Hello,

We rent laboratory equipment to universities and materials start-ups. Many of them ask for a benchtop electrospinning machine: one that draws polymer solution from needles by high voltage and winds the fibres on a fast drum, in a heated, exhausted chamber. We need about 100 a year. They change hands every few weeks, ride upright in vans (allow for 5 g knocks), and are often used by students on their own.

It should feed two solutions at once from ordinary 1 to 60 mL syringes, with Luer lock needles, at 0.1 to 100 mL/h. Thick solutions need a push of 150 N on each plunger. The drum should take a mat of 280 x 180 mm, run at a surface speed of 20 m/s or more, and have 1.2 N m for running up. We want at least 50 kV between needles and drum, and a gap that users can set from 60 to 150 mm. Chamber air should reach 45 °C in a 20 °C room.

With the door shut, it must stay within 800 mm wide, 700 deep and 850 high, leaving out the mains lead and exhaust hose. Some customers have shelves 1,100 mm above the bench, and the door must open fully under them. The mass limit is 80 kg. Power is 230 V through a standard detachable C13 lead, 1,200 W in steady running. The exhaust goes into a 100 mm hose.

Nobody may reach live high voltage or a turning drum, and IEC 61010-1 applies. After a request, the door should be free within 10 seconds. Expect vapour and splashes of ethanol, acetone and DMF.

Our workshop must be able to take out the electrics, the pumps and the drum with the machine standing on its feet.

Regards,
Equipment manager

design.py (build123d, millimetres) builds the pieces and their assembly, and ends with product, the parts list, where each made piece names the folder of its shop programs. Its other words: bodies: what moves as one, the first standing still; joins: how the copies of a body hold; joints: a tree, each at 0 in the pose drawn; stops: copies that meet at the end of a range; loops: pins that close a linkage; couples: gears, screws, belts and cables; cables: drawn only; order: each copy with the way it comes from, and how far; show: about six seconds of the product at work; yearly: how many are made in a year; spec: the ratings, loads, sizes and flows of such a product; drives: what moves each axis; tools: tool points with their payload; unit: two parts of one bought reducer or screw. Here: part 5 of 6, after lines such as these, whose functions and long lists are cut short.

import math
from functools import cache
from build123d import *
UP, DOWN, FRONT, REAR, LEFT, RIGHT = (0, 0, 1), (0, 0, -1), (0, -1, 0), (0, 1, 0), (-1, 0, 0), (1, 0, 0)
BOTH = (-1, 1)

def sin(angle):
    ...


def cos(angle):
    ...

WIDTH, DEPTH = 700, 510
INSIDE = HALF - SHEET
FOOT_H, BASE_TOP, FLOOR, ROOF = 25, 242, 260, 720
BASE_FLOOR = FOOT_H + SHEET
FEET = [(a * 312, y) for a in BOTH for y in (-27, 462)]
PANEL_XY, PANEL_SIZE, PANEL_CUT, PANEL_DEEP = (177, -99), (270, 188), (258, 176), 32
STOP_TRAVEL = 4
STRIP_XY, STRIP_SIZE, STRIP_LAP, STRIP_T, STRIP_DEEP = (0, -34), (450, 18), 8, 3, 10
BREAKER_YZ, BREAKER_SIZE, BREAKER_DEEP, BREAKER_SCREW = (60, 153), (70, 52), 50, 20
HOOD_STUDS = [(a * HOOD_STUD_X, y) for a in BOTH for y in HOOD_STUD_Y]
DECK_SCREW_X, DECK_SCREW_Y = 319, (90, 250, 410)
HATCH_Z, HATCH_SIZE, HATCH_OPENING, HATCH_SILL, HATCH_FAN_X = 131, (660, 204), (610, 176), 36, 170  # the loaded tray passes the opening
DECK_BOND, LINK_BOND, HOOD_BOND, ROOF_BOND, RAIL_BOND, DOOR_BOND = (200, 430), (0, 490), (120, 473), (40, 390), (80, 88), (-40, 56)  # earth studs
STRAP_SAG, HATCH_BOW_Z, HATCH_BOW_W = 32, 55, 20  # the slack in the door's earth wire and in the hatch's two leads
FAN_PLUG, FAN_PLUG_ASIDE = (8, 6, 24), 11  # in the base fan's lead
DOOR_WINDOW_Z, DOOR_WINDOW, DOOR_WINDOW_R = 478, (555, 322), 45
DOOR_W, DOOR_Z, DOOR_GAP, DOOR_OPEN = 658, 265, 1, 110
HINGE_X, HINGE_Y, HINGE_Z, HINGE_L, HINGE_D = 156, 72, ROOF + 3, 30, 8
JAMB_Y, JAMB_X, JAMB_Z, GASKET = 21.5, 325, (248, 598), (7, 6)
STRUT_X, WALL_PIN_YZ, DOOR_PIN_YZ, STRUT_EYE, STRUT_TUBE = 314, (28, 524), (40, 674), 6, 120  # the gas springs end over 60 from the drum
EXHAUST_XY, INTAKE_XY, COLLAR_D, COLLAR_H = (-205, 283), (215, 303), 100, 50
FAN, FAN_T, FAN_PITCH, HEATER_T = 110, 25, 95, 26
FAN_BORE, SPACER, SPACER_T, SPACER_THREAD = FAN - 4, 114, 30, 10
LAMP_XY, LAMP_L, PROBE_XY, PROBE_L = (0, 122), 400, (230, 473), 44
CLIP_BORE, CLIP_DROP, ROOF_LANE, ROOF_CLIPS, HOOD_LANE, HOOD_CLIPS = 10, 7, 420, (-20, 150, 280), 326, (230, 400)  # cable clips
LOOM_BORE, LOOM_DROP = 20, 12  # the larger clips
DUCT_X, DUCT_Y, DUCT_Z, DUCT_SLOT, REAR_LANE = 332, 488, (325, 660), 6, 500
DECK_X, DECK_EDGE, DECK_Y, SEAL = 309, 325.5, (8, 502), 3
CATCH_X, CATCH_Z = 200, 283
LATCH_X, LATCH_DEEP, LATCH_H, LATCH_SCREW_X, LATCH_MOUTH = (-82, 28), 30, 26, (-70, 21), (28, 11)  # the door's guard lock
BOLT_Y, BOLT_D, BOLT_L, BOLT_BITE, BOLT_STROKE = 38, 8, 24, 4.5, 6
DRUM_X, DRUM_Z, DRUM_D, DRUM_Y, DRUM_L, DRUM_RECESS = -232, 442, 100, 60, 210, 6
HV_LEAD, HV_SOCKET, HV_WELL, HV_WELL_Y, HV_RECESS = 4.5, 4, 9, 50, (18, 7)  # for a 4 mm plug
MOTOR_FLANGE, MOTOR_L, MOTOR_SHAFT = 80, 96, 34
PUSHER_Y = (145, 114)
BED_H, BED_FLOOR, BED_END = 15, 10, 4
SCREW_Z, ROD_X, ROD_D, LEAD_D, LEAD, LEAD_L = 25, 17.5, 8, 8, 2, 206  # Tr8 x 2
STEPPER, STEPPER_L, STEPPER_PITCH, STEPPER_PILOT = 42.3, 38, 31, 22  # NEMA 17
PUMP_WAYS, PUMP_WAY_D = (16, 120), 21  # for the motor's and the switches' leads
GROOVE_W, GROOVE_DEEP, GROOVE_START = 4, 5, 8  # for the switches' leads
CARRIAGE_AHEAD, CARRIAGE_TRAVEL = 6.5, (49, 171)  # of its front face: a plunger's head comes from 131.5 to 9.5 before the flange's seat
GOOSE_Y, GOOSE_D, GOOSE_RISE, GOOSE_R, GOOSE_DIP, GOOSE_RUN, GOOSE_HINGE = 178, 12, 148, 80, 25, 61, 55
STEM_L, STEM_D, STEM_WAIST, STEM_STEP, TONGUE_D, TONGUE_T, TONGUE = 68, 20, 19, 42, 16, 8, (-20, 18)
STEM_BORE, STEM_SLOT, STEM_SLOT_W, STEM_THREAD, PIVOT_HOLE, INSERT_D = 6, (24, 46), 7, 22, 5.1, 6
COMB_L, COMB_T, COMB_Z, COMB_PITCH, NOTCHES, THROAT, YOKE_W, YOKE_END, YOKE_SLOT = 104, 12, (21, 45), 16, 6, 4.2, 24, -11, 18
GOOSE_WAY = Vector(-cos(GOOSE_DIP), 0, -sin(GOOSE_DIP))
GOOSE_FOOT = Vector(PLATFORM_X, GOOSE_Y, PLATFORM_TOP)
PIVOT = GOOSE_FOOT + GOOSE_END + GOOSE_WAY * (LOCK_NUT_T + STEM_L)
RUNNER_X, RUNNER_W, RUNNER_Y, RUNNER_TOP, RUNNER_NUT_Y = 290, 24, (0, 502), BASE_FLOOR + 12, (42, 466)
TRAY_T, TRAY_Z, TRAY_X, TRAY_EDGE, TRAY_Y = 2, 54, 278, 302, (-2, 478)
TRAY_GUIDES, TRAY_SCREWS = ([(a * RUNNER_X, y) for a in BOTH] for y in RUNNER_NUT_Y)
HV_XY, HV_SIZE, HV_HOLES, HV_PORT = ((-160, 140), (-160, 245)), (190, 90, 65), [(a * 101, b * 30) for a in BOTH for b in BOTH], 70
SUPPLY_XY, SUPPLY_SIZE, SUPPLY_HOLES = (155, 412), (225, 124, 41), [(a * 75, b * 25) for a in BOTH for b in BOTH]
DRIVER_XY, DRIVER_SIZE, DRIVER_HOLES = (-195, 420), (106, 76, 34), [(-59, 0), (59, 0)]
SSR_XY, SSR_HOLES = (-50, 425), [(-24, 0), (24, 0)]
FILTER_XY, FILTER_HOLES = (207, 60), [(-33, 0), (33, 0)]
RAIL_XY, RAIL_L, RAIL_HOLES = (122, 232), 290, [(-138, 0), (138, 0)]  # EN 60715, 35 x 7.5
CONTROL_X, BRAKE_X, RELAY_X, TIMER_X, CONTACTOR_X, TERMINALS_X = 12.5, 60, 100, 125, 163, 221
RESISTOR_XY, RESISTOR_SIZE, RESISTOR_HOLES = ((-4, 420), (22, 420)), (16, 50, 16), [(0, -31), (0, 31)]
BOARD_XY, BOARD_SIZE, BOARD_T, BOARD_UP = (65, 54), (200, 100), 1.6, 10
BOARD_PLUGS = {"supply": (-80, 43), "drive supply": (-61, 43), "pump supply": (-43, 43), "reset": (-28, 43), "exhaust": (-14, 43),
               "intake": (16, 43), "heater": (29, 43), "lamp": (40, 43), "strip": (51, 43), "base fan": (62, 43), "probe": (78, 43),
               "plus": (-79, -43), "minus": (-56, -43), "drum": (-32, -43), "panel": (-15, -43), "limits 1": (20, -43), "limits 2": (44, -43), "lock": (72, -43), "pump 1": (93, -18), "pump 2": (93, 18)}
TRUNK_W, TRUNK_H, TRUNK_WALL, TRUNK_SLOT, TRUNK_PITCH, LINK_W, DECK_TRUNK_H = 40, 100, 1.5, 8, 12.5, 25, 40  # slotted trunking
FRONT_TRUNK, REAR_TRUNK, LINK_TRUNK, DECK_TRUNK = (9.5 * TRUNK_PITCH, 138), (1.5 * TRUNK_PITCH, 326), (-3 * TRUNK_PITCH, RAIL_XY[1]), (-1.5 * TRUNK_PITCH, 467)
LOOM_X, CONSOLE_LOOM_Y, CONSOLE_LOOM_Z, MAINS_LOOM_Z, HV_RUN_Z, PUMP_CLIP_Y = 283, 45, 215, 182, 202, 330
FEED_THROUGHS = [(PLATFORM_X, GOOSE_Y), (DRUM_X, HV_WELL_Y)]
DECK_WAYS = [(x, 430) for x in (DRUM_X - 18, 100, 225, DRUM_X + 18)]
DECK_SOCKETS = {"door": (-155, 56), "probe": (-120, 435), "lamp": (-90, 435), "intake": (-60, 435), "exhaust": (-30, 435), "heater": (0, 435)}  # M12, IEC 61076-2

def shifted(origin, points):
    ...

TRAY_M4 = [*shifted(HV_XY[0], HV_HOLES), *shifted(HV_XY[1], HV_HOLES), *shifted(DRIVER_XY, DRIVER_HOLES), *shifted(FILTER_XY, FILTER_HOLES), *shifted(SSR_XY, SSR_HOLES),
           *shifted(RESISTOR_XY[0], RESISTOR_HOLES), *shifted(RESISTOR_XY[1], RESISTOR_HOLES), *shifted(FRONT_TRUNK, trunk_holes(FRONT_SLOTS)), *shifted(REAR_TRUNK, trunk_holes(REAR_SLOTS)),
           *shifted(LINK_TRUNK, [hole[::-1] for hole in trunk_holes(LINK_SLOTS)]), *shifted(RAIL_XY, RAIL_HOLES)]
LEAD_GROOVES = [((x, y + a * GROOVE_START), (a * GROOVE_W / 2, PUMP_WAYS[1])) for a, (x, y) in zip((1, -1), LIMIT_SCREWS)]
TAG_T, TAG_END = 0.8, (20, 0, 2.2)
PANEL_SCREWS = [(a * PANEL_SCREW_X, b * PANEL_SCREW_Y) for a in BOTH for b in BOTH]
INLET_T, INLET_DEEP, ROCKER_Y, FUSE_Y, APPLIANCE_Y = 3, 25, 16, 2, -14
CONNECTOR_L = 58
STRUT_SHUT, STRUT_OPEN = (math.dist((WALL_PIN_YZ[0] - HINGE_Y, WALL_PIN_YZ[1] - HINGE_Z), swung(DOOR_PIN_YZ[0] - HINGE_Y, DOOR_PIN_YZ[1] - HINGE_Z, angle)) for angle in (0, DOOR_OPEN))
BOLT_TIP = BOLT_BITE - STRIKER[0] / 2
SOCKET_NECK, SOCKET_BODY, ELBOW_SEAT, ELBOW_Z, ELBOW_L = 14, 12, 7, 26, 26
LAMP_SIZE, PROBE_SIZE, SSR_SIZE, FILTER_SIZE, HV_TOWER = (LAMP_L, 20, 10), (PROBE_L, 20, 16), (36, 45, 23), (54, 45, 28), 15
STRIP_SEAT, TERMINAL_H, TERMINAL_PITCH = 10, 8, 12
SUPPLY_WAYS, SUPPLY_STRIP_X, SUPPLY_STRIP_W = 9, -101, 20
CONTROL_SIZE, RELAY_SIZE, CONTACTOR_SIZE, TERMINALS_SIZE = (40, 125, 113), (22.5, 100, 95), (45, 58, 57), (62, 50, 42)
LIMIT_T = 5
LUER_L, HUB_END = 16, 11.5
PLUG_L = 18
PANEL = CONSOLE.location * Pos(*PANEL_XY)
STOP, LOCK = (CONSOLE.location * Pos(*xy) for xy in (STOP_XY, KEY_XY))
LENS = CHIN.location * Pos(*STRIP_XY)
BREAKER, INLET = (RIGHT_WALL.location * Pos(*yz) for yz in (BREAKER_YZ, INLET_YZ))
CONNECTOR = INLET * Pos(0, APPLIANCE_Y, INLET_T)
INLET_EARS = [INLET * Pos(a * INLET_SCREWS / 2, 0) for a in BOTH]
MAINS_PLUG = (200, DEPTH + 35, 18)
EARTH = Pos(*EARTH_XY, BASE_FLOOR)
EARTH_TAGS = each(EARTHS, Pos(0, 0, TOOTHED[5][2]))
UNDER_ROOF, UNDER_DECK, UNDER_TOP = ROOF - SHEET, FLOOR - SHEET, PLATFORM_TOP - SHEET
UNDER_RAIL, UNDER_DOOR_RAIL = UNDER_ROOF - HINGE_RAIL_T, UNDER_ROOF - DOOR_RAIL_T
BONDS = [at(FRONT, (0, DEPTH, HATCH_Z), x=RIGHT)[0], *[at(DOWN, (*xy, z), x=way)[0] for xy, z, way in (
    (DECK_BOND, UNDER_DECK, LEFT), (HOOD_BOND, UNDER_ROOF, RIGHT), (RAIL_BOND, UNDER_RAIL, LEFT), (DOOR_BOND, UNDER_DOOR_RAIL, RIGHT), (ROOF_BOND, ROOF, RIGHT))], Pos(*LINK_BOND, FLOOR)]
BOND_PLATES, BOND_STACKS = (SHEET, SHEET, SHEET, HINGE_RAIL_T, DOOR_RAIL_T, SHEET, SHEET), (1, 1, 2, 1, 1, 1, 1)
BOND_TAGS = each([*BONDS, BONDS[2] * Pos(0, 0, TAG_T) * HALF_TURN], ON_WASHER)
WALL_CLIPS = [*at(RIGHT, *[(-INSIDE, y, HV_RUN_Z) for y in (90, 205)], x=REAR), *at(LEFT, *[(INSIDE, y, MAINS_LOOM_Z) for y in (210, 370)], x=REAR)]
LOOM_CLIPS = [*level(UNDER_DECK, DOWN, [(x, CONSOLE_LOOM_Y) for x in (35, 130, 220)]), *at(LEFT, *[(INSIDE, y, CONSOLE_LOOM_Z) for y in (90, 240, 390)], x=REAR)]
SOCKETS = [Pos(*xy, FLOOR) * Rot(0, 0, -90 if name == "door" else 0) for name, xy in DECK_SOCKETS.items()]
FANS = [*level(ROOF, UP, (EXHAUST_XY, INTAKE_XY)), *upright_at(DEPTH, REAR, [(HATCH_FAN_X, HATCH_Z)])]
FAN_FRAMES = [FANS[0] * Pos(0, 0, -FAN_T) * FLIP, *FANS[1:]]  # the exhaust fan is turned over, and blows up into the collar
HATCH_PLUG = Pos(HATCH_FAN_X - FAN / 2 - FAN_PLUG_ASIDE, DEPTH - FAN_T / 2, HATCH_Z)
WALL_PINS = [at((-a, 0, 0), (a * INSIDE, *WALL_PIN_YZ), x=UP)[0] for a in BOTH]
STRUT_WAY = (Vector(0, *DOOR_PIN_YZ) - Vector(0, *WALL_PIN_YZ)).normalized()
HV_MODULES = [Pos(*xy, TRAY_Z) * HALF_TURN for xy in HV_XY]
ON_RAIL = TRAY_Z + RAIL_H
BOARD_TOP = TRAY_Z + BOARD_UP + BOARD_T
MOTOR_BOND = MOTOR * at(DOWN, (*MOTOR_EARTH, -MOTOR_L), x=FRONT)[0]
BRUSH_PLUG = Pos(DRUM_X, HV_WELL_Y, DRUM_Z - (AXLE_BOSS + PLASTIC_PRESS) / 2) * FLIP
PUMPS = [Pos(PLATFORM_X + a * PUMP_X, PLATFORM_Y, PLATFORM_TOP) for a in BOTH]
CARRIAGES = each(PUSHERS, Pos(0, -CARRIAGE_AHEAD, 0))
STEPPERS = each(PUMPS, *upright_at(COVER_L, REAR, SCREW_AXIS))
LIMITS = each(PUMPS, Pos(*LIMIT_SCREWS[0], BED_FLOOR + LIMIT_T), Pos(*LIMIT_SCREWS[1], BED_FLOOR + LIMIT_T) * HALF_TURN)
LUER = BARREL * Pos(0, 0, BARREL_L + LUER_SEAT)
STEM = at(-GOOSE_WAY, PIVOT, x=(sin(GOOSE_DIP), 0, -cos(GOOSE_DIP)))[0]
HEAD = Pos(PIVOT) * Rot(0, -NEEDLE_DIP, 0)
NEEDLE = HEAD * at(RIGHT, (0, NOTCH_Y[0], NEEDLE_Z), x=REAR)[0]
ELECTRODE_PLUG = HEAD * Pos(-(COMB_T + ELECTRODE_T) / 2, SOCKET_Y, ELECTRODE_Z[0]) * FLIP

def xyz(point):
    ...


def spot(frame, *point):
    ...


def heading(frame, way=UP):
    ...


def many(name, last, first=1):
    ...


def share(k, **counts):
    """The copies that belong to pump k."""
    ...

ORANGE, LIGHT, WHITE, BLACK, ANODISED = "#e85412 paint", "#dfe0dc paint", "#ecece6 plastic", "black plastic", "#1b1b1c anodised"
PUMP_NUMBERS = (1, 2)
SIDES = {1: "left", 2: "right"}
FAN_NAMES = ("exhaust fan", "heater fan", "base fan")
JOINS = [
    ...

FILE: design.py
    # Sprung plugs go on and off by hand
    ["High voltage plug-1", "Electrode-1", "press"], ["High voltage plug-2", "Stub axle-1", "press"],
]

GAP_RANGE, TILT_RANGE = [-15, 23], [-41, 50]
PUMP_RANGES = [[end - y + CARRIAGE_AHEAD for end in CARRIAGE_TRAVEL] for y in PUSHER_Y]

JOINTS = [
    {"name": "drum", "type": "hinge", "on": "frame", "moves": "drum", "at": [DRUM_X, DRUM_Y + DRUM_L / 2, DRUM_Z], "axis": REAR},
    *[{"name": f"pump {k}", "type": "slide", "on": "frame", "moves": f"pusher {k}", "at": xyz(spot(CARRIAGES[k - 1], 0, 0, SCREW_Z)), "axis": REAR, "range": PUMP_RANGES[k - 1]} for k in PUMP_NUMBERS],
    *[{"name": f"screw {k}", "type": "hinge", "on": "frame", "moves": f"screw {k}", "at": xyz(STEPPERS[k - 1].position), "axis": REAR} for k in PUMP_NUMBERS],
    {"name": "gap", "type": "hinge", "on": "frame", "moves": "stem", "at": xyz(GOOSE_FOOT + (0, 0, GOOSE_HINGE)), "axis": REAR, "range": GAP_RANGE, "holds_by": ["Gooseneck-1", "Gooseneck base-1"]},
    {"name": "tilt", "type": "hinge", "on": "stem", "moves": "needle head", "at": xyz(PIVOT), "axis": REAR, "range": TILT_RANGE, "holds_by": ["Comb-1", "Stem-1"]},
    {"name": "bolt", "type": "slide", "on": "frame", "moves": "bolt", "at": [BOLT_TIP - BOLT_L / 2, BOLT_Y, CATCH_Z], "axis": LEFT, "range": [0, BOLT_STROKE]},
    {"name": "door", "type": "hinge", "on": "frame", "moves": "door", "at": [0, HINGE_Y, HINGE_Z], "axis": LEFT, "range": [0, DOOR_OPEN], "after": {"bolt": BOLT_STROKE},
     "holds_by": ["Gas spring tube-1", "Gas spring rod-1"]},
    *[joint for a, (k, side) in zip(BOTH, SIDES.items()) for joint in (
        {"name": f"{side} spring swing", "type": "hinge", "on": "frame", "moves": f"{side} spring rod", "at": [a * STRUT_X, *WALL_PIN_YZ], "axis": RIGHT},
        {"name": f"{side} spring stroke", "type": "slide", "on": f"{side} spring rod", "moves": f"{side} spring tube", "at": [a * STRUT_X, *DOOR_PIN_YZ], "axis": xyz(STRUT_WAY), "range": [0, round(STRUT_OPEN - STRUT_SHUT, 2)],
         "holds_by": [f"Gas spring tube-{k}", f"Gas spring rod-{k}"]})],
    *[{"name": name, "type": "hinge", "on": "frame", "moves": name, "at": xyz(fan.position), "axis": xyz(heading(fan))} for name, fan in zip(FAN_NAMES, FAN_FRAMES)],
    {"name": "stop", "type": "slide", "on": "frame", "moves": "stop button", "at": xyz(STOP.position), "axis": xyz(-heading(STOP)), "range": [0, STOP_TRAVEL], "holds_by": ["Stop button head-1", "Stop button body-1"]},
]


def put(copies, way=None, travel=None, **more):
    """A step of the order of assembly."""
    return {"put": [copies] if isinstance(copies, str) else copies, **({"from": xyz(way), "travel": travel} if way is not None else {}), **more}


def group(name, way, travel, *steps, **more):
    return {"group": name, "steps": list(steps)}, put("@" + name, way, travel, **more)


def pump_steps(k):
    return group(
        f"pump {k}", UP, 40,
        put(f"Motor wall-{k}"),
        put(share(k, Guide_rod=2), REAR, 20),
        put(share(k, Stepper=1, Lead_screw=1, Lead_nut=1), FRONT, 230),
        put(share(k, Stepper_screw=4), REAR, 20),
        put(f"Motor cover-{k}", FRONT, 45),
        put(share(k, Cover_screw=4), REAR, 20),
        *group(f"carriage {k}", REAR, 145,
               put(f"Carriage-{k}"), put(share(k, Guide_bush=2), FRONT, 30),
               put(f"Pusher-{k}", FRONT, 30), put(share(k, Pusher_screw=3), FRONT, 15),
               *group(f"pad {k}", REAR, 20, put(f"Pressure plate-{k}"), put(share(k, Plate_pin=2), FRONT, 10)),
               put(f"Plunger fork-{k}", REAR, 10), put(share(k, Fork_screw=2), REAR, 12)),
        put(share(k, Lead_nut_screw=4), REAR, 35),
        *group(f"bed {k}", REAR, 210,
               put(f"Pump bed-{k}"), put(share(k, Limit_switch=2), UP, 15), put(share(k, Limit_screw=2), UP, 15),
               *[step for n in (2 * k - 1, 2 * k) for step in group(f"side {n}", UP, 15, put(f"Pump side-{n}"), put(share(n, Side_nut=2), path=[[0, 0, 5], [0, -150, 0]]))],
               put(share(k, Side_screw=4), DOWN, 15)),
        *group(f"tail {k}", REAR, 60,
               put(f"End block-{k}"), put(share(k, Tail_bearing_inner_ring=1, Tail_bearing_outer_ring=1), FRONT, 10), put(f"Thrust bearing seat-{k}", REAR, 10),
               put(f"Vee block-{k}", UP, 10), put(share(k, Vee_screw=2), DOWN, 60), put(share(k, Detent=1, Stop_pin=1), UP, 12)),
        put(f"Thrust bearing ring-{k}", REAR, 20), put(f"Screw collar-{k}", REAR, 20),
        put(share(k, Bed_screw=4), DOWN, 15))


def reached(name, places, off, *way, first=1):
    """Steps for copies inside the cabinet: each leaves its place by off and goes on through the points of way (None: as before; x on the copy's own side)."""
    steps = []
    for k, place in enumerate(places, first):
        points = [Vector(place), Vector(place) + off]
        for x, y, z in way:
            points.append(Vector(points[-1].X if x is None else math.copysign(x, points[0].X), points[-1].Y if y is None else y, points[-1].Z if z is None else z))
        steps.append(put([f"{part}-{k}" for part in ([name] if isinstance(name, str) else name)], path=[xyz(b - a) for a, b in zip(points, points[1:]) if a != b]))
    return steps


def bond_stack(k):
    """What goes on a panel's earth stud, in turn."""
    return [("Bonding washer", k), *[("Bonding tag", n) for n in (k, len(BOND_TAGS))[:BOND_STACKS[k - 1]]], ("Bonding washer", k + len(BONDS)), ("Bonding nut", k)]


def bonded(k, travel=15):
    way = heading(BONDS[k - 1])
    return put(f"Bonding stud-{k}", -way, 12), *[put(f"{name}-{n}", way, travel) for name, n in bond_stack(k)]


def inward(travel):
    return heading(PANEL, DOWN) * travel


OUT, CHIN_IN = heading(PANEL), heading(LENS, DOWN)
BASE_WAY = ((0, 250, 150), (None, None, 2 * BASE_TOP))  # through the open top of the base
HOOD_WAY = ((0, 250, None), (None, None, -200))  # through the open bottom of the hood
ROOF_WAY = ((None, 255, None), (None, None, 2 * ROOF))  # through the opening in the roof
HATCH_WAY = ((None, DEPTH + 50, None),)  # through the hatch

ORDER = [
    put("Base shell-1"),
    *[step for k, way in zip(SIDES, (LEFT, RIGHT)) for step in group(f"runner {k}", way, 90, put(f"Tray runner-{k}"), put(share(k, Runner_nut=2), DOWN, 15))],
    put("Floor stud-1", DOWN, 25), put(many("Hatch nut", 6), FRONT, 10),
    put("Left base side-1", LEFT, 10), put("Right base side-1", RIGHT, 10), *reached("Breaker bracket", [BREAKER.position], (-80, 0, 0), *BASE_WAY),
    *[step for k, side in SIDES.items() for step in group(f"ledge {k}", UP, 10, put(f"{side.title()} ledge-1"), put(share(k, Hood_stud=3), DOWN, 20))],
    *reached("Tray guide screw", [(*xy, RUNNER_TOP) for xy in TRAY_GUIDES], (0, 0, 15), *BASE_WAY),
    *reached("Cable clip", [clip.position for clip in WALL_CLIPS], (0, 0, 0), (TRAY_X, None, None), *BASE_WAY, first=11),
    *reached("Loom clip", [clip.position for clip in LOOM_CLIPS[3:]], (0, 0, 0), (TRAY_X, None, None), *BASE_WAY, first=4),
    *[put([f"Foot-{k}", f"Foot stud-{k}"], DOWN, 30) for k in range(1, 5)], *reached("Foot nut", [(*xy, BASE_FLOOR) for xy in FEET], (0, 0, 25), *BASE_WAY),
    *reached("Light strip", [LENS.position], CHIN_IN * 30, *BASE_WAY), put("Strip lens-1", -CHIN_IN, 10),
    put(["Touch panel-1", "Touch screen-1"], OUT, 45),
    put(many("Panel clamp", 2), path=[xyz(inward(3)), xyz(heading(PANEL, FRONT) * 50), xyz(inward(30)), [-100, 0, 0], [0, 250, 80], [0, 0, BASE_TOP]]),
    *reached("Panel screw", [spot(PANEL, *xy, -PANEL_DEEP) for xy in PANEL_SCREWS], inward(15), (PANEL_XY[0], 20, None), *BASE_WAY),
    *[step for name, front, place in (("Stop button", "head", STOP), ("Key switch", "barrel", LOCK)) for step in (
        put([f"{name} body-1", f"{name} {front}-1"], OUT, 30), *reached(f"{name} nut", [place.position], inward(50), *BASE_WAY), *reached(f"{name} contacts", [place.position], inward(25), *BASE_WAY))],
    put(["Breaker-1", "Breaker cover-1", "Breaker lever-1", "Breaker test button-1"], RIGHT, 60), *reached("Breaker screw", [BREAKER.position] * 2, (-30, 0, 0), *BASE_WAY),
    put(["Mains inlet-1", "Mains rocker-1"], RIGHT, 30), put(many("Inlet screw", 2), RIGHT, 15), *reached("Inlet nut", [ear.position for ear in INLET_EARS], (-80, 0, 0), *BASE_WAY),
    *[step for k in (1, 2) for name, n in (("Earth washer", 2 * k - 1), ("Earth tag", k), ("Earth washer", 2 * k), ("Earth nut", k)) for step in reached(name, [EARTH.position], (0, 0, 22), *BASE_WAY, first=n)],
    *group("deck", UP, 50,
           put("Deck-1"), put(["Bonding stud-7", *many("Deck stud", 4)], DOWN, 25), put(many("Deck stud", 7, 5), UP, 12), put([*many("Deck end", 2), *many("Deck beam", 4)], DOWN, 25), *bonded(2, 35),
           put(many("Deck grommet", 4), UP, 10), put(many("Feed-through", 2), UP, 45), put(many("Feed-through nut", 2), DOWN, 45),
           put(["Lock socket-1", *many("Deck socket", 4), "Heater socket-1"], DOWN, 60), put(many("Socket nut", 6), UP, 20),
           put([*many("Cable clip", 8, 6), *many("Loom clip", 3), "Deck trunking-1"], DOWN, 45), put(many("Trunking nut", 3), DOWN, 45), put("Deck trunking lid-1", DOWN, 10), put(many("Cable clip", 10, 9), UP, 20),
           *group("collector", UP, 20,
                  put("Plinth skirt-1"), put("Plinth back-1", REAR, 150), put(many("Plinth rib", 4), DOWN, 95),
                  *group("spindle", None, None,
                         put("Drum tube-1"), *group("hub", REAR, 35, put("Rear cap-1"), put("Drum shaft-1", REAR, 40), put("Cross pin-1", RIGHT, 40)),
                         put("Front cap-1", FRONT, 30), put(["Drum bearing inner ring-1", "Drum bearing outer ring-1"], FRONT, 20),
                         put("Balance screw-1", FRONT, 20), put("Balance screw-2", REAR, 70),
                         *group("front support", FRONT, 25,
                                put("Stub axle-1"), put("Axle pin-1", FRONT, 15), put("Front upright-1", FRONT, 25), put("High voltage plug-2", path=[[0, 0, -15], [0, 40, 0]]), put("Preload spring-1", REAR, 25)),
                         put("Carbon brush-1", FRONT, 50), put("Brush spring-1", FRONT, 30), put("Axle screw-1", FRONT, 15),
                         put("Rear upright-1", REAR, 50), put(["Drum bearing inner ring-2", "Drum bearing outer ring-2"], REAR, 35), put("Circlip-1", REAR, 30),
                         put("Bearing retainer-1", REAR, 30), put(many("Retainer screw", 3), REAR, 15),
                         put("Coupling-1", REAR, 20), put("Cross pin-2", RIGHT, 70),
                         *group("drive", REAR, 25,
                                put("Motor plate-1"), put(["Drum motor-1", "Drum motor rotor-1"], REAR, 40), put(many("Motor screw", 4), FRONT, 30),
                                put("Motor earth tag-1", REAR, 10), put("Bonding washer-15", REAR, 10), put("Motor earth screw-1", REAR, 15),
                                put(many("Gusset", 2), REAR, 110), put(many("Spring pin", 8, 7), FRONT, 25), put(many("Gusset screw", 2), FRONT, 30), put(many("Hole plug", 6), FRONT, 8)),
                         put("Coupling screw-1", UP, 15),
                         put("Collector plate-1", DOWN, 10), put(many("Spring pin", 6), DOWN, 25), put([*many("Upright screw", 6), *many("Gusset foot screw", 2)], DOWN, 30),
                         path=[[0, -16, 0], [0, 0, 17], [0, -110, 0], [0, 0, 150]]),
                  *[put(many("Plate screw", 6)[k::2], path=[[0, 0, 36], [a * 30, 0, 0]]) for k, a in enumerate(BOTH)]),
           put(many("Plinth washer", 8), DOWN, 45), put(many("Plinth screw", 8), DOWN, 60)),
    put(many("Deck washer", 6), UP, 10), put(many("Deck screw", 6), UP, 15), put("Deck seal-1", in_place="poured"),
    # All that follows comes off again with the deck sealed and the machine on its feet.
    *group("platform", UP, 20,
           put("Platform-1"), put([*many("Pump foot nut", 4), "Weld nut-1"], DOWN, 100), put("Platform end-1", FRONT, 10), put("Platform end-2", REAR, 10), put(many("Platform grommet", 4), UP, 10)),
    put(many("Platform nut", 4), UP, 100), *pump_steps(1), *pump_steps(2), put(many("Pump foot screw", 4), UP, 110),
    *group("gooseneck", UP, 20,
           put(["Gooseneck base-1", "Gooseneck-1"]), put("Gooseneck nut-1", DOWN, 20), put("Insulator-1", GOOSE_WAY, 20), put("Gooseneck sleeve-1", along="Gooseneck-1")),
    put("Stem nut-1", GOOSE_WAY, 30), put("Stem-1", GOOSE_WAY, 25),
    *group("needle head", heading(HEAD), 30,
           put("Comb-1"), put("Comb insert-1", REAR, 10), put("Electrode-1", heading(HEAD, LEFT), 20), put("Electrode screw-1", heading(HEAD, RIGHT), 25)),
    put(["Star knob-1", "Star knob stud-1"], FRONT, 30), put("High voltage plug-1", heading(HEAD, DOWN), 15),
    put(["Needle hub-1", "Needle-1"], heading(HEAD, RIGHT), 55), put("Luer plug-1", heading(HEAD, RIGHT), 10),
    *[put(share(k, Needle_screw=1, Needle_screw_tip=1), path=[xyz(heading(HEAD, DOWN) * 16.5), xyz(heading(HEAD, LEFT) * 30)]) for k in range(1, NOTCHES + 1)],
    put(many("Flange clip", 2), path=[[0, -8, 0], [0, 0, 50]]), put(many("Clip thumb screw", 4), REAR, 40), put(many("Pusher thumb screw", 2), FRONT, 20),
    put(["Syringe barrel-1", "Syringe plunger-1"], UP, 50), put("Luer socket-1", REAR, 10),
    put(many("Bridge", 2), REAR, 40), *[put(share(k, Bridge_screw=1, Bridge_knob=1), UP, 40) for k in PUMP_NUMBERS],
    *group("hood", UP, 360,
           put("Hood shell-1"), put("Sill-1", FRONT, 10), put(many("Roof nut", 6), DOWN, 500), put(many("Roof stud", 4), UP, 12), *bonded(3, 500),
           *group("hinge rail", DOWN, 500, put("Hinge rail-1"), put(many("Rail stud", 4), UP, 12), *bonded(4, 25)),
           put("Left hood side-1", LEFT, 25), put("Right hood side-1", RIGHT, 25),
           *reached("Jamb", [(a * INSIDE, JAMB_Y, sum(JAMB_Z) / 2) for a in BOTH], (0, 20, 0), *HOOD_WAY), *reached("Cable duct", [(INSIDE, DUCT_Y, DUCT_Z[0])], (-10, -10, 0), *HOOD_WAY),
           *reached("Wall pin", [pin.position for pin in WALL_PINS], (0, 20, 0), *HOOD_WAY), put("Catch rail-1", DOWN, 70),
           *reached("Gasket", [(a * JAMB_X, JAMB_Y, DOOR_WINDOW_Z) for a in BOTH], (0, -2, 0), (JAMB_X - 20, None, None), (None, -50, None)),
           *[put(f"Side pane-{k}", path=[[-a * 60, 0, 0], [0, 0, -420]]) for k, a in zip(SIDES, BOTH)],
           put(["Lamp-1", "Climate probe-1"], DOWN, 500), put(many("Roof stud nut", 4), DOWN, 500), put(many("Cable clip", 5, 4), path=[[0, 0, -5], [-30, 0, 0], [0, 0, -500]]),
           put(many("Door magnet", 2), FRONT, 25), put(many("Magnet screw", 2), path=[[0, 15, 0], [0, 0, -70]]),
           *group("door", FRONT, 80,
                  put("Door-1"), put(many("Door stud", 6, 5), FRONT, 12),
                  *group("door rail", REAR, 80, put("Door rail-1"), put(many("Door stud", 4), UP, 12), *bonded(5, 30)),
                  *[step for k, way in zip(SIDES, (RIGHT, LEFT)) for step in group(f"gusset {k}", REAR, 80, put(f"Door gusset-{k}"), put(f"Door pin-{k}", way, 10))],
                  put(["Door pane-1", "Door striker-1"], REAR, 80), put(many("Door stud nut", 6, 5), REAR, 80), put("Handle-1", FRONT, 10), put(many("Handle screw", 2), REAR, 80)),
           *[put(share(k, Hinge_fixed_leaf=1, Hinge_door_leaf=1), DOWN, 500) for k in SIDES], put([*many("Rail stud nut", 4), *many("Door stud nut", 4)], DOWN, 500),
           put(["Door lock-1", "Door lock bolt-1"], path=[[-BOLT_STROKE, 0, 0], [0, 40, 0], [0, 0, -70]]), put(many("Lock screw", 2), path=[[0, 40, 0], [0, 0, -70]]),
           # The gas springs go on at their full length, with the door open; their steps are given with it shut
           *reached(("Gas spring tube", "Gas spring rod"), [(a * STRUT_X, *WALL_PIN_YZ) for a in BOTH], (0, 0, 0), (STRUT_X - 11, None, None), (None, 60, None), *HOOD_WAY),
           *[step for name, yz in (("Wall pin clip", WALL_PIN_YZ), ("Door pin clip", DOOR_PIN_YZ)) for step in reached(name, [(a * STRUT_X, *yz) for a in BOTH], (0, 0, -12), (298, None, None), *HOOD_WAY)]),
    *reached("Hood nut", [(*xy, BASE_TOP) for xy in HOOD_STUDS], (0, 0, 30), (DECK_SCREW_X, None, None), (None, None, 600), (250, None, None), *ROOF_WAY),
    *[step for name, n in bond_stack(7) for step in reached(name, [BONDS[6].position], (0, 0, 50), *ROOF_WAY, first=n)],
    *reached("Lock plug", [SOCKETS[0].position], (0, 0, 15), (-130, None, None), *ROOF_WAY),
    *reached("Deck plug", [socket.position for socket in SOCKETS[1:-1]], (0, 0, 15), *ROOF_WAY), *reached("Heater plug", [SOCKETS[-1].position], (0, 0, 15), *ROOF_WAY),
    *group("roof", UP, 65,
           put("Roof panel-1"), *bonded(6), put(many("Cable clip", 3), DOWN, 10), put("Exhaust collar-1", UP, 10), *[put([f"Fan frame-{k}", f"Fan rotor-{k}"], DOWN, 10) for k in (1, 2)],
           put("Heater spacer-1", DOWN, 10), put("Heater-1", DOWN, 10), put(many("Fan guard", 2), DOWN, 10), put(many("Fan screw", 8), UP, 40), put([*many("Fan nut", 4), *many("Guard screw", 4)], DOWN, 12)),
    put(many("Roof screw", 6), UP, 12),
    # The tray is wired on the bench behind the machine. The three looms follow it in and out; the two high voltage leads are plugged in through the hatch.
    *group("electrics", REAR, 530,
           put("Tray-1"), put([*many("Unit nut", len(TRAY_M4)), *many("Standoff nut", 6)], DOWN, 20),
           put(["Power supply-1", "Supply barrier strip-1"], UP, 10), put(many("Supply screw", 4), DOWN, 10),
           put(["Positive supply-1", "Negative supply-1", "Drum driver-1", "Mains filter-1", "Filter terminals-1", *many("Filter contact", 2), "Heater relay-1", *many("Brake resistor", 2), "DIN rail-1",
                "Front trunking-1", "Rear trunking-1", "Link trunking-1"], UP, 10),
           put([*many("Unit screw", len(TRAY_M4) - 2), *many("Rail screw", 2)], UP, 110),
           put(["Control supply-1", "Brake contactor-1", "Safety relay-1", "Release timer-1", "Contactor-1", "Terminal block-1"], UP, 12),
           put(many("Standoff", 6), UP, 10), put("Control board-1", UP, 10), put(many("Board screw", 6), UP, 10),
           put(["Front trunking lid-1", "Rear trunking lid-1", "Link trunking lid-1"], UP, 10)),
    *[step for name in ("Tray washer", "Tray screw") for step in reached(name, [(*xy, RUNNER_TOP) for xy in TRAY_SCREWS], (0, 0, 15), *HATCH_WAY)],
    put("Fan lead plug-1", REAR, 45),
    *group("hatch", REAR, 45,
           put("Hatch-1"), *bonded(1), put(["Fan frame-3", "Fan rotor-3"], FRONT, 10), put(many("Fan screw", 12, 9), REAR, 40), put(many("Fan nut", 8, 5), FRONT, 12)),
    put(many("Hatch screw", 6), REAR, 12),
    *group("keys", OUT, 20, put("Key-1"), put("Key ring-1", in_place="opened"), put("Key-2", along="Key ring-1")),
    put("Cord connector-1", RIGHT, 20), put("Mains plug-1", UP, 20),
]


def bent(points, radius, body="frame"):
    """Points and directions along these corners, each rounded."""
    points = [Vector(p) for p in points]
    ways = [(b - a).normalized() for a, b in zip(points, points[1:])]
    marks = [(points[0], ways[0])]
    for corner, before, after in zip(points[1:], ways, ways[1:]):
        back = radius * math.tan(math.radians(before.get_angle(after)) / 2)
        if back > 0.2:
            marks += [(corner - before * back, before), (corner + after * back, after)]
    return [[body, xyz(point), xyz(way)] for point, way in (*marks, (points[-1], ways[-1]))]


def cable(d, colour, *points):
    return {"d": d, "finish": f"{colour} plastic", "through": bent(points, 3.2 * d)}


def above(point, z):
    return (Vector(point).X, Vector(point).Y, z)


def hop(d, colour, start, end, z):
    """From one terminal up, across and down to another."""
    return cable(d, colour, start, above(start, z), above(end, z), end)


LANE, LANES = 4.5, set()
LEVELS = [TRAY_Z + TRUNK_H - 6 - LANE * k for k in range(15, -1, -1)]
FACE_LOW = TRAY_Z + 66  # the tall rail units take their leads in their faces, from this height up


def through_slot(end, trunk, y, z):
    """Corners from a terminal, through the nearest slot of a trunking, to the lane at y and z. A terminal in a face has no height."""
    x0, y0, z0 = end
    wall, slot = trunk[1] + math.copysign(TRUNK_W / 2, y0 - trunk[1]), TRUNK_PITCH * round(x0 / TRUNK_PITCH)
    return [*[end] * (z0 is not None), (x0, y0, z), (x0 + (slot - x0) * (y - y0) / (wall - y0), y, z)]


def laid(d, colour, start, end, *trunks):
    """A lead in the lowest free lane of the tray's trunking that clears its terminals. It starts at a terminal, or with the corners of a loom, which comes in at the open end."""
    terminals = [end] if isinstance(start, list) else [start, end]
    low = max(FACE_LOW if z is None else z + 3.2 * d for x, y, z in terminals)

    def needs(side, z):
        return {*[(trunk, side, z) for trunk in trunks], *[(way, z) for way in (*terminals, *[LINK_TRUNK] * (len(trunks) > 1))]}

    side, z = next((side * LANE, z) for z in LEVELS if z > low for side in (0, 1, -1, 2, -2) if not needs(side * LANE, z) & LANES)
    LANES.update(needs(side, z))
    head = [*start, (start[-1].X, trunks[0][1] + side, z)] if isinstance(start, list) else through_slot(start, trunks[0], trunks[0][1] + side, z)
    link = [(LINK_TRUNK[0], trunk[1] + side, z) for trunk in trunks if len(trunks) > 1]
    return cable(d, colour, *head, *link, *through_slot(end, trunks[-1], trunks[-1][1] + side, z)[::-1])


def bundle(rings, pitch):
    """Shifts that keep leads side by side, whichever axis their loom runs along."""
    steps = range(-rings, rings + 1)
    return [Vector(-y - z, y, z) * pitch for z in steps for y in steps[::-1] if abs(y + z) <= rings]


# Each loom is held near the hatch and runs forward beside the tray in a braided sleeve, so it is long enough to follow the tray right out.
DECK_LOOM = [(LOOM_X, DECK_TRUNK[1], 233), (LOOM_X, DECK_TRUNK[1], 95), (LOOM_X, RAIL_XY[1], 95)]
CONSOLE_LOOM = [(250, CONSOLE_LOOM_Y, UNDER_DECK - LOOM_DROP), (290, CONSOLE_LOOM_Y, CONSOLE_LOOM_Z), *[(INSIDE - LOOM_DROP, y, CONSOLE_LOOM_Z) for y in (CONSOLE_LOOM_Y, 425)], (LOOM_X, 425, 160), (LOOM_X, RAIL_XY[1], 160)]
MAINS_LOOM = [*[(INSIDE - CLIP_DROP, y, MAINS_LOOM_Z) for y in (170, 400)], (LOOM_X, 400, 128), (LOOM_X, RAIL_XY[1], 128)]


def from_deck(k, *points):
    """Corners of the deck loom's lead k: along these points, and through the trunking under the deck."""
    corners = [bundle(2, LANE)[k] + corner for corner in DECK_LOOM]
    return [*points[:-1], *through_slot(tuple(points[-1]), DECK_TRUNK, corners[0].Y, corners[0].Z), *corners]


def from_console(k, x, *points):
    """Corners of the console loom's lead k, which joins it at x."""
    return [*points, *[bundle(1, 5)[k] + corner for corner in ((x, *CONSOLE_LOOM[0][1:]), *CONSOLE_LOOM)]]


def from_inlet(k, *points):
    return [*points, *[bundle(1, CORE)[k] + corner for corner in MAINS_LOOM]]


def hanging(body, before, *points, after):
    """A free curve through these points, between two others."""
    chain = [Vector(p) for p in (before, *points, after)]
    return [[body, xyz(b), xyz(((b - a).normalized() + (c - b).normalized()).normalized())] for a, b, c in zip(chain, chain[1:], chain[2:])]


def plug(name):
    return (*shifted(BOARD_XY, [BOARD_PLUGS[name]])[0], BOARD_TOP)


def terminal(way, row):
    return (TERMINALS_X + 5.2 * (way - 5.5), RAIL_XY[1] + 16 * row, ON_RAIL + TERMINALS_SIZE[2])


def contactor(pole, row):
    return (CONTACTOR_X + 13 * pole, RAIL_XY[1] + 20 * row, ON_RAIL + CONTACTOR_SIZE[2])


def brake(pole, row):
    return (BRAKE_X + 8 * pole, RAIL_XY[1] + 20 * row, ON_RAIL + CONTACTOR_SIZE[2])


def control_supply(way, row):
    return (CONTROL_X + TRUNK_PITCH * way, RAIL_XY[1] + row * CONTROL_SIZE[1] / 2, None)


def relay(row, x=RELAY_X):
    return (x, RAIL_XY[1] + row * RELAY_SIZE[1] / 2, None)


def supply(way):
    return (SUPPLY_XY[0] + SUPPLY_STRIP_X - 2, SUPPLY_XY[1] + TERMINAL_PITCH * way, TRAY_Z + STRIP_SEAT + TERMINAL_H)


def mains_filter(way, row):
    return (FILTER_XY[0] + TERMINAL_PITCH * way, FILTER_XY[1] + 14 * row, TRAY_Z + FILTER_SIZE[2] + TERMINAL_H + 1)


def on_top(xy, size, x, y):
    return (xy[0] + x, xy[1] + y, TRAY_Z + size[2])


def tag(k, out=0, up=0):
    """The wire's end in a bonding tag, or a point beyond it."""
    return spot(BOND_TAGS[k - 1], TAG_END[0] + out, 0, TAG_END[2] + up)


def door_strap():
    """From the hinge rail to the door, in a slack bow along the hinge line."""
    middle = ((RAIL_BOND[0] + DOOR_BOND[0]) / 2, HINGE_Y - 8, UNDER_RAIL - STRAP_SAG)
    return {"d": CORE, "finish": f"{EARTH_COLOUR} plastic", "through": [["frame", xyz(tag(4)), LEFT], ["frame", xyz(middle), xyz(Vector(-1, -0.5, 0).normalized())], ["door", xyz(tag(5)), LEFT]]}

def from_hatch(k, side, *points):
    """Corners of a lead that hangs in a bow, so that the hatch lies down on the bench; there the fan is unplugged and the earth tag undone."""
    low = Vector(above(points[-1], HATCH_BOW_Z))
    return from_deck(k, *points, low, low + (side * HATCH_BOW_W, 0, 0))


def down_the_duct(lane, z, *points):
    """Corners from under the roof, down the duct, and at the height z behind the platform."""
    lane = (DUCT_X + lane[0], DUCT_Y + lane[1])
    return *points, (*lane, Vector(points[-1]).Z), (*lane, z), (DECK_X, REAR_LANE, z)


def deck_plug(name, out=0, up=0):
    """The lead's end in a plug on the deck, or a point beyond it."""
    return spot(dict(zip(DECK_SOCKETS, SOCKETS))[name], 0, ELBOW_L + out, ELBOW_Z + up)


def roof_lead(d, colour, name, lane, rise, *points, up=0):
    z = FLOOR + ELBOW_Z + rise + up
    return cable(d, colour, *down_the_duct(lane, z, *points), (DECK_SOCKETS[name][0], REAR_LANE, z), deck_plug(name, 10, up), deck_plug(name, 0, up))


def socket(name):
    return (*DECK_SOCKETS[name], FLOOR - SOCKET_BODY)


def deck_way(k, x=0, y=0, z=FLOOR + 18):
    return (DECK_WAYS[k][0] + x, DECK_WAYS[k][1] + y, z)


def pump_leads(k):
    """Each has a plug just under the pump, and lies in a bow on the deck, so that the pump lifts far enough to unplug it."""
    pump, bow = PUMPS[k - 1], (-40, 50)[k - 1]

    def along_deck(start, x, y):
        z = FLOOR + CLIP_DROP + y
        return above(start, z), *[(DECK_WAYS[k][0] + x + aside, PUMP_CLIP_Y + ahead, z) for aside, ahead in ((bow, -90), (0, -30), (0, 25))], deck_way(k, x, -35, FLOOR + 18 + y), deck_way(k, x, y, FLOOR + 18 + y)

    motor = spot(pump, 0, PUMP_WAYS[0], SCREW_Z - STEPPER / 2)
    leads = [laid(FLEX, "black", from_deck(9 + 3 * k, motor, *along_deck(motor, 0, -1.7)), plug(f"pump {k}"), FRONT_TRUNK)]
    for n, (a, switch, (start, end)) in enumerate(zip((1, -1), LIMITS[2 * k - 2:], LEAD_GROOVES), 1):
        groove = [spot(pump, *tuple(Vector(start) + (Vector(end) - start) * part)[:2], BED_FLOOR - GROOVE_DEEP + 3) for part in (0.3, 1)]
        corners = from_deck(9 + 3 * k + n, spot(switch, 0, 4, -LIMIT_T / 2), spot(switch, 0, GROOVE_START, -LIMIT_T / 2), *groove, *along_deck(groove[1], 1.5 * a, 1.5))
        leads.append(laid(3, "grey", corners, tuple(Vector(plug(f"limits {k}")) + (2 * a, 0, 0)), FRONT_TRUNK))
    return leads


HV_PORTS = [spot(module, HV_PORT, 0, HV_SIZE[2] + HV_TOWER) for module in HV_MODULES]
LEAD_LOOP = [(-62, GOOSE_Y, 478), (-76, GOOSE_Y, 436), (-62, GOOSE_Y, 398), (-15, GOOSE_Y, 386), (30, GOOSE_Y, 410), (43, GOOSE_Y + 2, 453), (14, GOOSE_Y + 12, 496), (-22, GOOSE_Y + 24, 508), (-52, GOOSE_Y + 32, 500)]
TUBE_CURVE = [(-48, 146, 551), (-22, 162, 524), (-17, 200, 482), (-11, 240, 432), (-3, 290, 419), (28, 365, 418), (74, 402, 420)]


def needle_lead():
    """From the positive supply along its own clips under the deck, up through the gooseneck, out of the stem and round a loop to the electrode."""
    run = UNDER_DECK - CLIP_DROP
    rise = bent([HV_PORTS[0], above(HV_PORTS[0], 170), (HV_PORTS[0].X, GOOSE_Y, run), (80, GOOSE_Y, run), (130, GOOSE_Y, HV_RUN_Z), above(GOOSE_FOOT, HV_RUN_Z), GOOSE_FOOT + (0, 0, GOOSE_HINGE - 6)], 4 * HV_LEAD)
    arc = [["stem", xyz(GOOSE_FOOT + (GOOSE_R * (cos(a) - 1), 0, GOOSE_RISE + GOOSE_R * sin(a))), xyz((-sin(a), 0, cos(a)))] for a in range(0, 91 + GOOSE_DIP, 23)]
    out = bent([spot(STEM, 0, 0, STEM_L), spot(STEM, 0, 0, STEM_SLOT[1] - 3), spot(STEM, 11, 0, STEM_SLOT[0] + 5)], 3.3 * HV_LEAD, "stem")
    end = spot(ELECTRODE_PLUG, 0, 0, PLUG_L)
    return {"d": HV_LEAD, "finish": "#b3161f plastic", "through": [*rise, ["stem", xyz(GOOSE_FOOT + (0, 0, GOOSE_HINGE + 20)), UP], *arc, *out,
            *hanging("stem", out[-1][1], *LEAD_LOOP, after=end), ["needle head", xyz(end), xyz(heading(HEAD))]]}


def feed_tube():
    start, end = spot(NEEDLE, 0, 0, HUB_END + 5), spot(LUER, 0, 0, LUER_L)
    curve = hanging("stem", start, *TUBE_CURVE, after=end + (0, 15, 0))
    return {"d": 2, "finish": "#e6e6e2 plastic", "through": [["needle head", xyz(start), xyz(heading(NEEDLE))], *curve[:3], *[["frame", *mark[1:]] for mark in curve[3:]], ["frame", xyz(end), FRONT]]}


MAINS, PAIR = {"brown": -1, "blue": 1}, {"red": -1, "black": 1}
EARTH_COLOUR, CORE, FLEX = "#9ac61e", 2.5, 4
CORD_END = spot(CONNECTOR, 0, 0, CONNECTOR_L)
CORD_CURVE = [(440, 58, 52), (444, 100, 22), (408, 146, 6), (340, 190, 6), (285, 280, 6), (280, 460, 6), (258, 530, 12)]  # it runs under the machine

ROOF_RUN, HOOD_RUN = ROOF - CLIP_DROP, UNDER_ROOF - CLIP_DROP

# Electrics
# 230 V, 10 A (5.2 A running, 7 A while the drum runs up): cord > inlet with switch and fuse > earth leakage breaker > filter > terminal block > control supply.
#   Heater, 3.5 A: terminal block > contactor pole 1 > solid state relay (board plug "heater") > terminal block > deck socket > three-core cable up the duct.
#   Drum, 3 A: terminal block > contactor pole 2 > power supply.
#   Earth: inlet > stud in the base > terminal block > tray, both supplies, filter, heater, drum motor, hatch and deck; from the deck to the hood, and on to roof panel and door.
#   The paint is masked under each tag, the exhaust collar, the folded end of each pane's foil and the deck sockets' nuts, which earth the metal plugs, and under the screws and nuts of tray, platform and pumps, which earth these and the gooseneck. One board screw earths the board's ground.
# 24 V, 25 A, for the drum alone: power supply > drum driver (9 A at 0.42 N m, 25 A at 1.2 N m; RS-485 from board plug "drum") > brake contactor > motor; Hall sensors by a cable of their own.
#   The driver feeds nothing back. To slow down, or when the safety relay or the mains drops, the brake contactor falls: its NO poles part the motor from the driver,
#   and its NC poles put a resistor across U-W and V-W. That brakes with 1.2 N m at 4500 rpm: of 185 J, 8 are left after 1 s, and the drum is under 100 rpm in 2.5 s.
# 24 V, 6.5 A, always on: control supply > terminal block > safety relay, release timer, door lock and both coils (0.7 A), and board plug "supply" (4.4 A), of which 1.4 A are for the
#   touch panel ("panel") and the climate probe ("probe"), both with RS-485, the three fans ("exhaust", "intake", "base fan"), the lamp ("lamp") and the light strip ("strip").
# 24 V from board plug "pump supply" through the stop button's third contact and back (1.4 A): two DRV8825 stepper drivers ("pump 1", "pump 2"), each with enable and fault line.
#   They are set to 1.2 A rms of the 1.5 that they bear uncooled: 0.34 N m, where 150 N take 0.20 and 200 N 0.26. The pushers can be jogged with the door open, to load and prime.
# 24 V from board plug "drive supply" through a contact of the safety relay and contactor pole 3 and back (1.6 A): both high voltage modules ("plus", "minus"), each with
#   set point, enable and two monitors. The enable lasts only while the controller pulses it, and it stops on an arc, when the door isn't locked or when a fan's tacho falls.
# 5 V, 0.2 A, from the board's regulator: controller, four limit switches ("limits 1", "limits 2").
# Board plugs: "supply" Phoenix MSTB, "drive supply" Mini-Fit, "pump supply" VH, motors Micro-Fit; heater PH 2, reset PH 3, roof fans PH 4, limits PH 6;
#   lights and base fan XH 2, drum XH 3, panel and probe XH 4, lock XH 5, high voltage XH 6. Plugs that are alike have the same pin-out.
# +30 kV, 0.5 mA: positive module > feed-through > gooseneck > plug > electrode > needle > jet.
# -30 kV, 0.5 mA: negative module > feed-through > plug > stub axle > axle screw > spring > brush > front cap > drum. Both modules return through their earthed cases.
# The stop button, the door lock's "shut and locked" outputs (two channels each) and the key switch feed the safety relay, which drops both contactors: drum, heater and high voltage go off,
#   and the controller sees it. They come back only on a reset pulse (board plug "reset"), given from the panel and led through both contactors' mirror contacts.
# Door: a request from the panel (board plug "lock", which also reads the lock) starts the release timer. It drops the safety relay at once, and 6 s later feeds the lock's solenoid through
#   both mirror contacts. By then the drum is under 1 rpm, and the bleeders have taken needle and drum under 60 V (2.8 s for 1.5 nF). Without mains the door stays locked;
#   the lock's auxiliary release is reached through the roof panel's opening.
# Air: the exhaust fan blows up into the hose, and the heater fan blows in more slowly, so the chamber draws air in at the door's gaps. Unless both tachos run, the controller
#   starts neither heater, feed nor high voltage; both fans run on for 3 minutes after the heater. The deck is sealed.
#   The base fan blows in, and its air leaves by the hatch's slots.
# The chamber's leads are jacketed in FEP, which bears the solvents.
# A cable of several cores is drawn to one of its terminals, and the looms without their sleeves
CABLES = [
    {"d": 6.5, "finish": BLACK, "through": [["frame", xyz(CORD_END), RIGHT], *hanging("frame", CORD_END, *CORD_CURVE, after=MAINS_PLUG), ["frame", xyz(MAINS_PLUG), LEFT]]},
    laid(7, "black", from_deck(0, deck_way(0, z=DRUM_Z - MOTOR_FLANGE / 2)), brake(0, -1), FRONT_TRUNK),
    laid(7, "black", brake(0, 0), on_top(DRIVER_XY, DRIVER_SIZE, -5, -25), REAR_TRUNK),
    laid(FLEX, "black", from_deck(18, deck_way(3, 0, -1.4, DRUM_Z - MOTOR_FLANGE / 2)), on_top(DRIVER_XY, DRIVER_SIZE, 7.5, -25), FRONT_TRUNK, REAR_TRUNK),
    laid(FLEX, "grey", plug("drum"), on_top(DRIVER_XY, DRIVER_SIZE, 20, -25), FRONT_TRUNK, REAR_TRUNK),
    laid(3, "grey", plug("heater"), on_top(SSR_XY, SSR_SIZE, -TRUNK_PITCH, -15), FRONT_TRUNK, REAR_TRUNK),
    laid(FLEX, "grey", plug("minus"), on_top(HV_XY[1], HV_SIZE, 72.5, 30), FRONT_TRUNK, REAR_TRUNK),
    hop(FLEX, "grey", plug("plus"), on_top(HV_XY[0], HV_SIZE, 72.5, -30), TRAY_Z + 80),
    *[wire for k, (colour, a) in enumerate(MAINS.items()) for wire in (
        cable(CORE, colour, spot(INLET, 6 * a, 12, -INLET_DEEP), spot(INLET, 6 * a, 12, -INLET_DEEP - 14), spot(BREAKER, 6 * a - 16, -BREAKER_SIZE[1] / 2, -INLET_DEEP - 14)),
        laid(CORE, colour, from_inlet(k, *[spot(BREAKER, 6 * a - 16, BREAKER_SIZE[1] / 2 + up, -INLET_DEEP - 14) for up in (0, 13 - 2 * a)]), mains_filter(a, -1), FRONT_TRUNK),
        laid(CORE, colour, mains_filter(a, 1), terminal(9 + a, -1), FRONT_TRUNK),
        laid(CORE, colour, terminal(9 + a, 1), control_supply(a, 1), REAR_TRUNK))],
    laid(CORE, EARTH_COLOUR, terminal(5, 1), control_supply(0, 1), REAR_TRUNK),
    laid(CORE, "brown", terminal(8, 0), contactor(0, -1), FRONT_TRUNK),
    laid(CORE, "brown", contactor(0, 1), supply(3), REAR_TRUNK),
    laid(CORE, "blue", terminal(10, 0), supply(4), REAR_TRUNK),
    cable(CORE, EARTH_COLOUR, spot(INLET, 0, -16, -INLET_DEEP), spot(INLET, 0, -16, -INLET_DEEP - 16), spot(EARTH_TAGS[0], 32, 0, 2.2), spot(EARTH_TAGS[0], *TAG_END)),
    laid(CORE, EARTH_COLOUR, from_inlet(3, spot(EARTH_TAGS[1], *TAG_END), spot(EARTH_TAGS[1], 40, 0, 2.2)), terminal(11, -1), FRONT_TRUNK),
    laid(CORE, EARTH_COLOUR, terminal(11, 1), supply(2), REAR_TRUNK),
    laid(CORE, EARTH_COLOUR, terminal(11, 0), on_top(FILTER_XY, FILTER_SIZE, 23, 0), FRONT_TRUNK),
    laid(CORE, EARTH_COLOUR, from_hatch(2, 1, tag(1), tag(1, 8), tag(1, 22, 8)), terminal(4, -1), FRONT_TRUNK),
    laid(CORE, EARTH_COLOUR, from_deck(3, tag(2), tag(2, 30)), terminal(4, 0), FRONT_TRUNK),
    laid(CORE, EARTH_COLOUR, from_deck(1, spot(MOTOR_BOND, *TAG_END), above(spot(MOTOR_BOND, *TAG_END), FLOOR + 50), deck_way(3, 0, 2.1)), terminal(5, 0), FRONT_TRUNK),
    cable(CORE, EARTH_COLOUR, *down_the_duct((5, 16), FLOOR + 10, tag(3), tag(3, 15), (180, 498, 703), (300, 500, 695)), (45, REAR_LANE, FLOOR + 10), tag(7, 8), tag(7)),
    cable(CORE, EARTH_COLOUR, tag(8), tag(8, 15), (85, 440, 703), (85, 410, 703), tag(6, 15), tag(6)),
    door_strap(),
    laid(CORE, "brown", terminal(7, -1), contactor(1, -1), FRONT_TRUNK),
    laid(CORE, "brown", contactor(1, 1), on_top(SSR_XY, SSR_SIZE, 10, 15), REAR_TRUNK),
    laid(CORE, "brown", on_top(SSR_XY, SSR_SIZE, -10, 15), terminal(6, 1), REAR_TRUNK),
    laid(5.5, "white", from_deck(4, socket("heater")), terminal(6, 0), FRONT_TRUNK),
    *[wire for colour, a in PAIR.items() for wire in (
        laid(3, colour, control_supply(a, -1), terminal(1 + a, -1), FRONT_TRUNK),
        laid(4, colour, supply(a - 3), on_top(DRIVER_XY, DRIVER_SIZE, 39 + 6 * a, -25), REAR_TRUNK))],
    *[laid(3, "white", brake(2 * k + b / 2 - 1, 1), on_top(xy, RESISTOR_SIZE, 3 * b, 20 * b), REAR_TRUNK) for k, xy in enumerate(RESISTOR_XY) for b in BOTH],
    laid(FLEX, "grey", relay(1), brake(-1, 0), REAR_TRUNK),
    laid(3, "grey", brake(-2, 0), on_top(DRIVER_XY, DRIVER_SIZE, 45, 10), REAR_TRUNK),
    laid(3, "grey", plug("reset"), brake(2, -1), FRONT_TRUNK),
    laid(FLEX, "grey", terminal(1, -1), plug("supply"), FRONT_TRUNK),
    laid(FLEX, "yellow", contactor(-1, -1), plug("drive supply"), FRONT_TRUNK),
    laid(FLEX, "grey", terminal(3, 0), relay(1), REAR_TRUNK),
    laid(FLEX, "grey", relay(1), contactor(-1, 0), REAR_TRUNK),
    laid(FLEX, "grey", terminal(2, 1), relay(1, TIMER_X), REAR_TRUNK),
    laid(3.5, "grey", relay(1, TIMER_X), relay(1), REAR_TRUNK),
    laid(3.5, "grey", plug("lock"), relay(1, TIMER_X), FRONT_TRUNK, REAR_TRUNK),
    laid(5, "grey", from_console(0, -70, socket("door"), above(socket("door"), 226), (-115, CONSOLE_LOOM_Y, 226)), relay(-1, TIMER_X), FRONT_TRUNK),
    laid(5, "grey", from_console(1, -30, spot(STOP, 0, 0, -47), spot(STOP, 0, 0, -95)), relay(-1), FRONT_TRUNK),
    laid(FLEX, "grey", from_console(2, -15, spot(STOP, 8, -10, -47), spot(STOP, 8, -10, -95)), plug("pump supply"), FRONT_TRUNK),
    laid(FLEX, "grey", from_console(3, -50, spot(LOCK, 0, 0, -47), spot(LOCK, 0, 0, -70), (-50, CONSOLE_LOOM_Y, 110)), relay(-1), FRONT_TRUNK),
    laid(5, "grey", from_console(4, PANEL_XY[0], spot(PANEL, 0, 46, -PANEL_DEEP - 6), spot(PANEL, 0, 46, -PANEL_DEEP - 45)), plug("panel"), FRONT_TRUNK),
    *[laid(1.5, colour, from_console(k, -100, spot(LENS, a - 100, 0, -STRIP_DEEP), spot(LENS, a - 100, 0, -180)), tuple(Vector(plug("strip")) + (1.25 * a, 0, 0)), FRONT_TRUNK)
      for k, (colour, a) in enumerate(PAIR.items(), 5)],
    cable(FLEX, "grey", (LATCH_X[0], BOLT_Y, CATCH_Z), (LATCH_X[0] - 12, BOLT_Y, CATCH_Z), deck_plug("door", 12), deck_plug("door")),
    cable(3, "black", *[(HATCH_FAN_X - FAN / 2 - out, DEPTH - FAN_T / 2, HATCH_Z + 45) for out in (0, FAN_PLUG_ASIDE)], spot(HATCH_PLUG, 0, 0, FAN_PLUG[2])),
    laid(3, "black", from_hatch(6, -1, HATCH_PLUG.position), plug("base fan"), FRONT_TRUNK),
    *pump_leads(1), *pump_leads(2),
    roof_lead(3, "black", "exhaust", (5, 5), 5, spot(FANS[0], FAN / 2, 30, -CLIP_DROP), spot(FANS[0], FAN, 30, -CLIP_DROP),
              (-60, ROOF_LANE + 2, ROOF_RUN), (300, ROOF_LANE + 2, ROOF_RUN), (315, 470, 690)),
    roof_lead(3, "black", "intake", (9, 5), -5, spot(FANS[1], 30, FAN / 2, -CLIP_DROP), (INTAKE_XY[0] + 30, ROOF_LANE - 2, ROOF_RUN), (304, ROOF_LANE - 2, ROOF_RUN), (319, 468, 696)),
    *[roof_lead(1.5, colour, "lamp", (13 + 0.8 * a, 5), -9,
                (LAMP_L / 2 - 10, LAMP_XY[1] + LAMP_SIZE[1] / 2, HOOD_RUN + a), (LAMP_L / 2 - 10, 150, HOOD_RUN + a), (HOOD_LANE + 3, 200, HOOD_RUN + a), (HOOD_LANE + 3, 430, HOOD_RUN + a), (338, 470, 702 + a), up=-a)
      for colour, a in PAIR.items()],
    roof_lead(3, "grey", "probe", (5, 10), 9, (*PROBE_XY, UNDER_ROOF - PROBE_SIZE[2]), (*PROBE_XY, 684)),
    roof_lead(5.5, "white", "heater", (11, 15), 0, *[spot(FANS[1], FAN / 2 + out, 0, -FAN_T - SPACER_T - HEATER_T / 2) for out in (0, 35)],
              (HOOD_LANE - 1.5, 365, HOOD_RUN), (HOOD_LANE - 1.5, 425, HOOD_RUN), (332, 465, 688)),
    *[laid(3, "grey", from_deck(k, socket(name)), plug(name), FRONT_TRUNK) for k, name in enumerate(("exhaust", "intake", "lamp", "probe"), 7)],
    cable(HV_LEAD, "#b3161f", HV_PORTS[1], above(HV_PORTS[1], HV_RUN_Z), *[(CLIP_DROP - INSIDE, y, HV_RUN_Z) for y in (HV_XY[1][1], HV_WELL_Y)], (*FEED_THROUGHS[1], HV_RUN_Z), spot(BRUSH_PLUG, 0, 0, PLUG_L)),
    needle_lead(),
    feed_tube(),
]
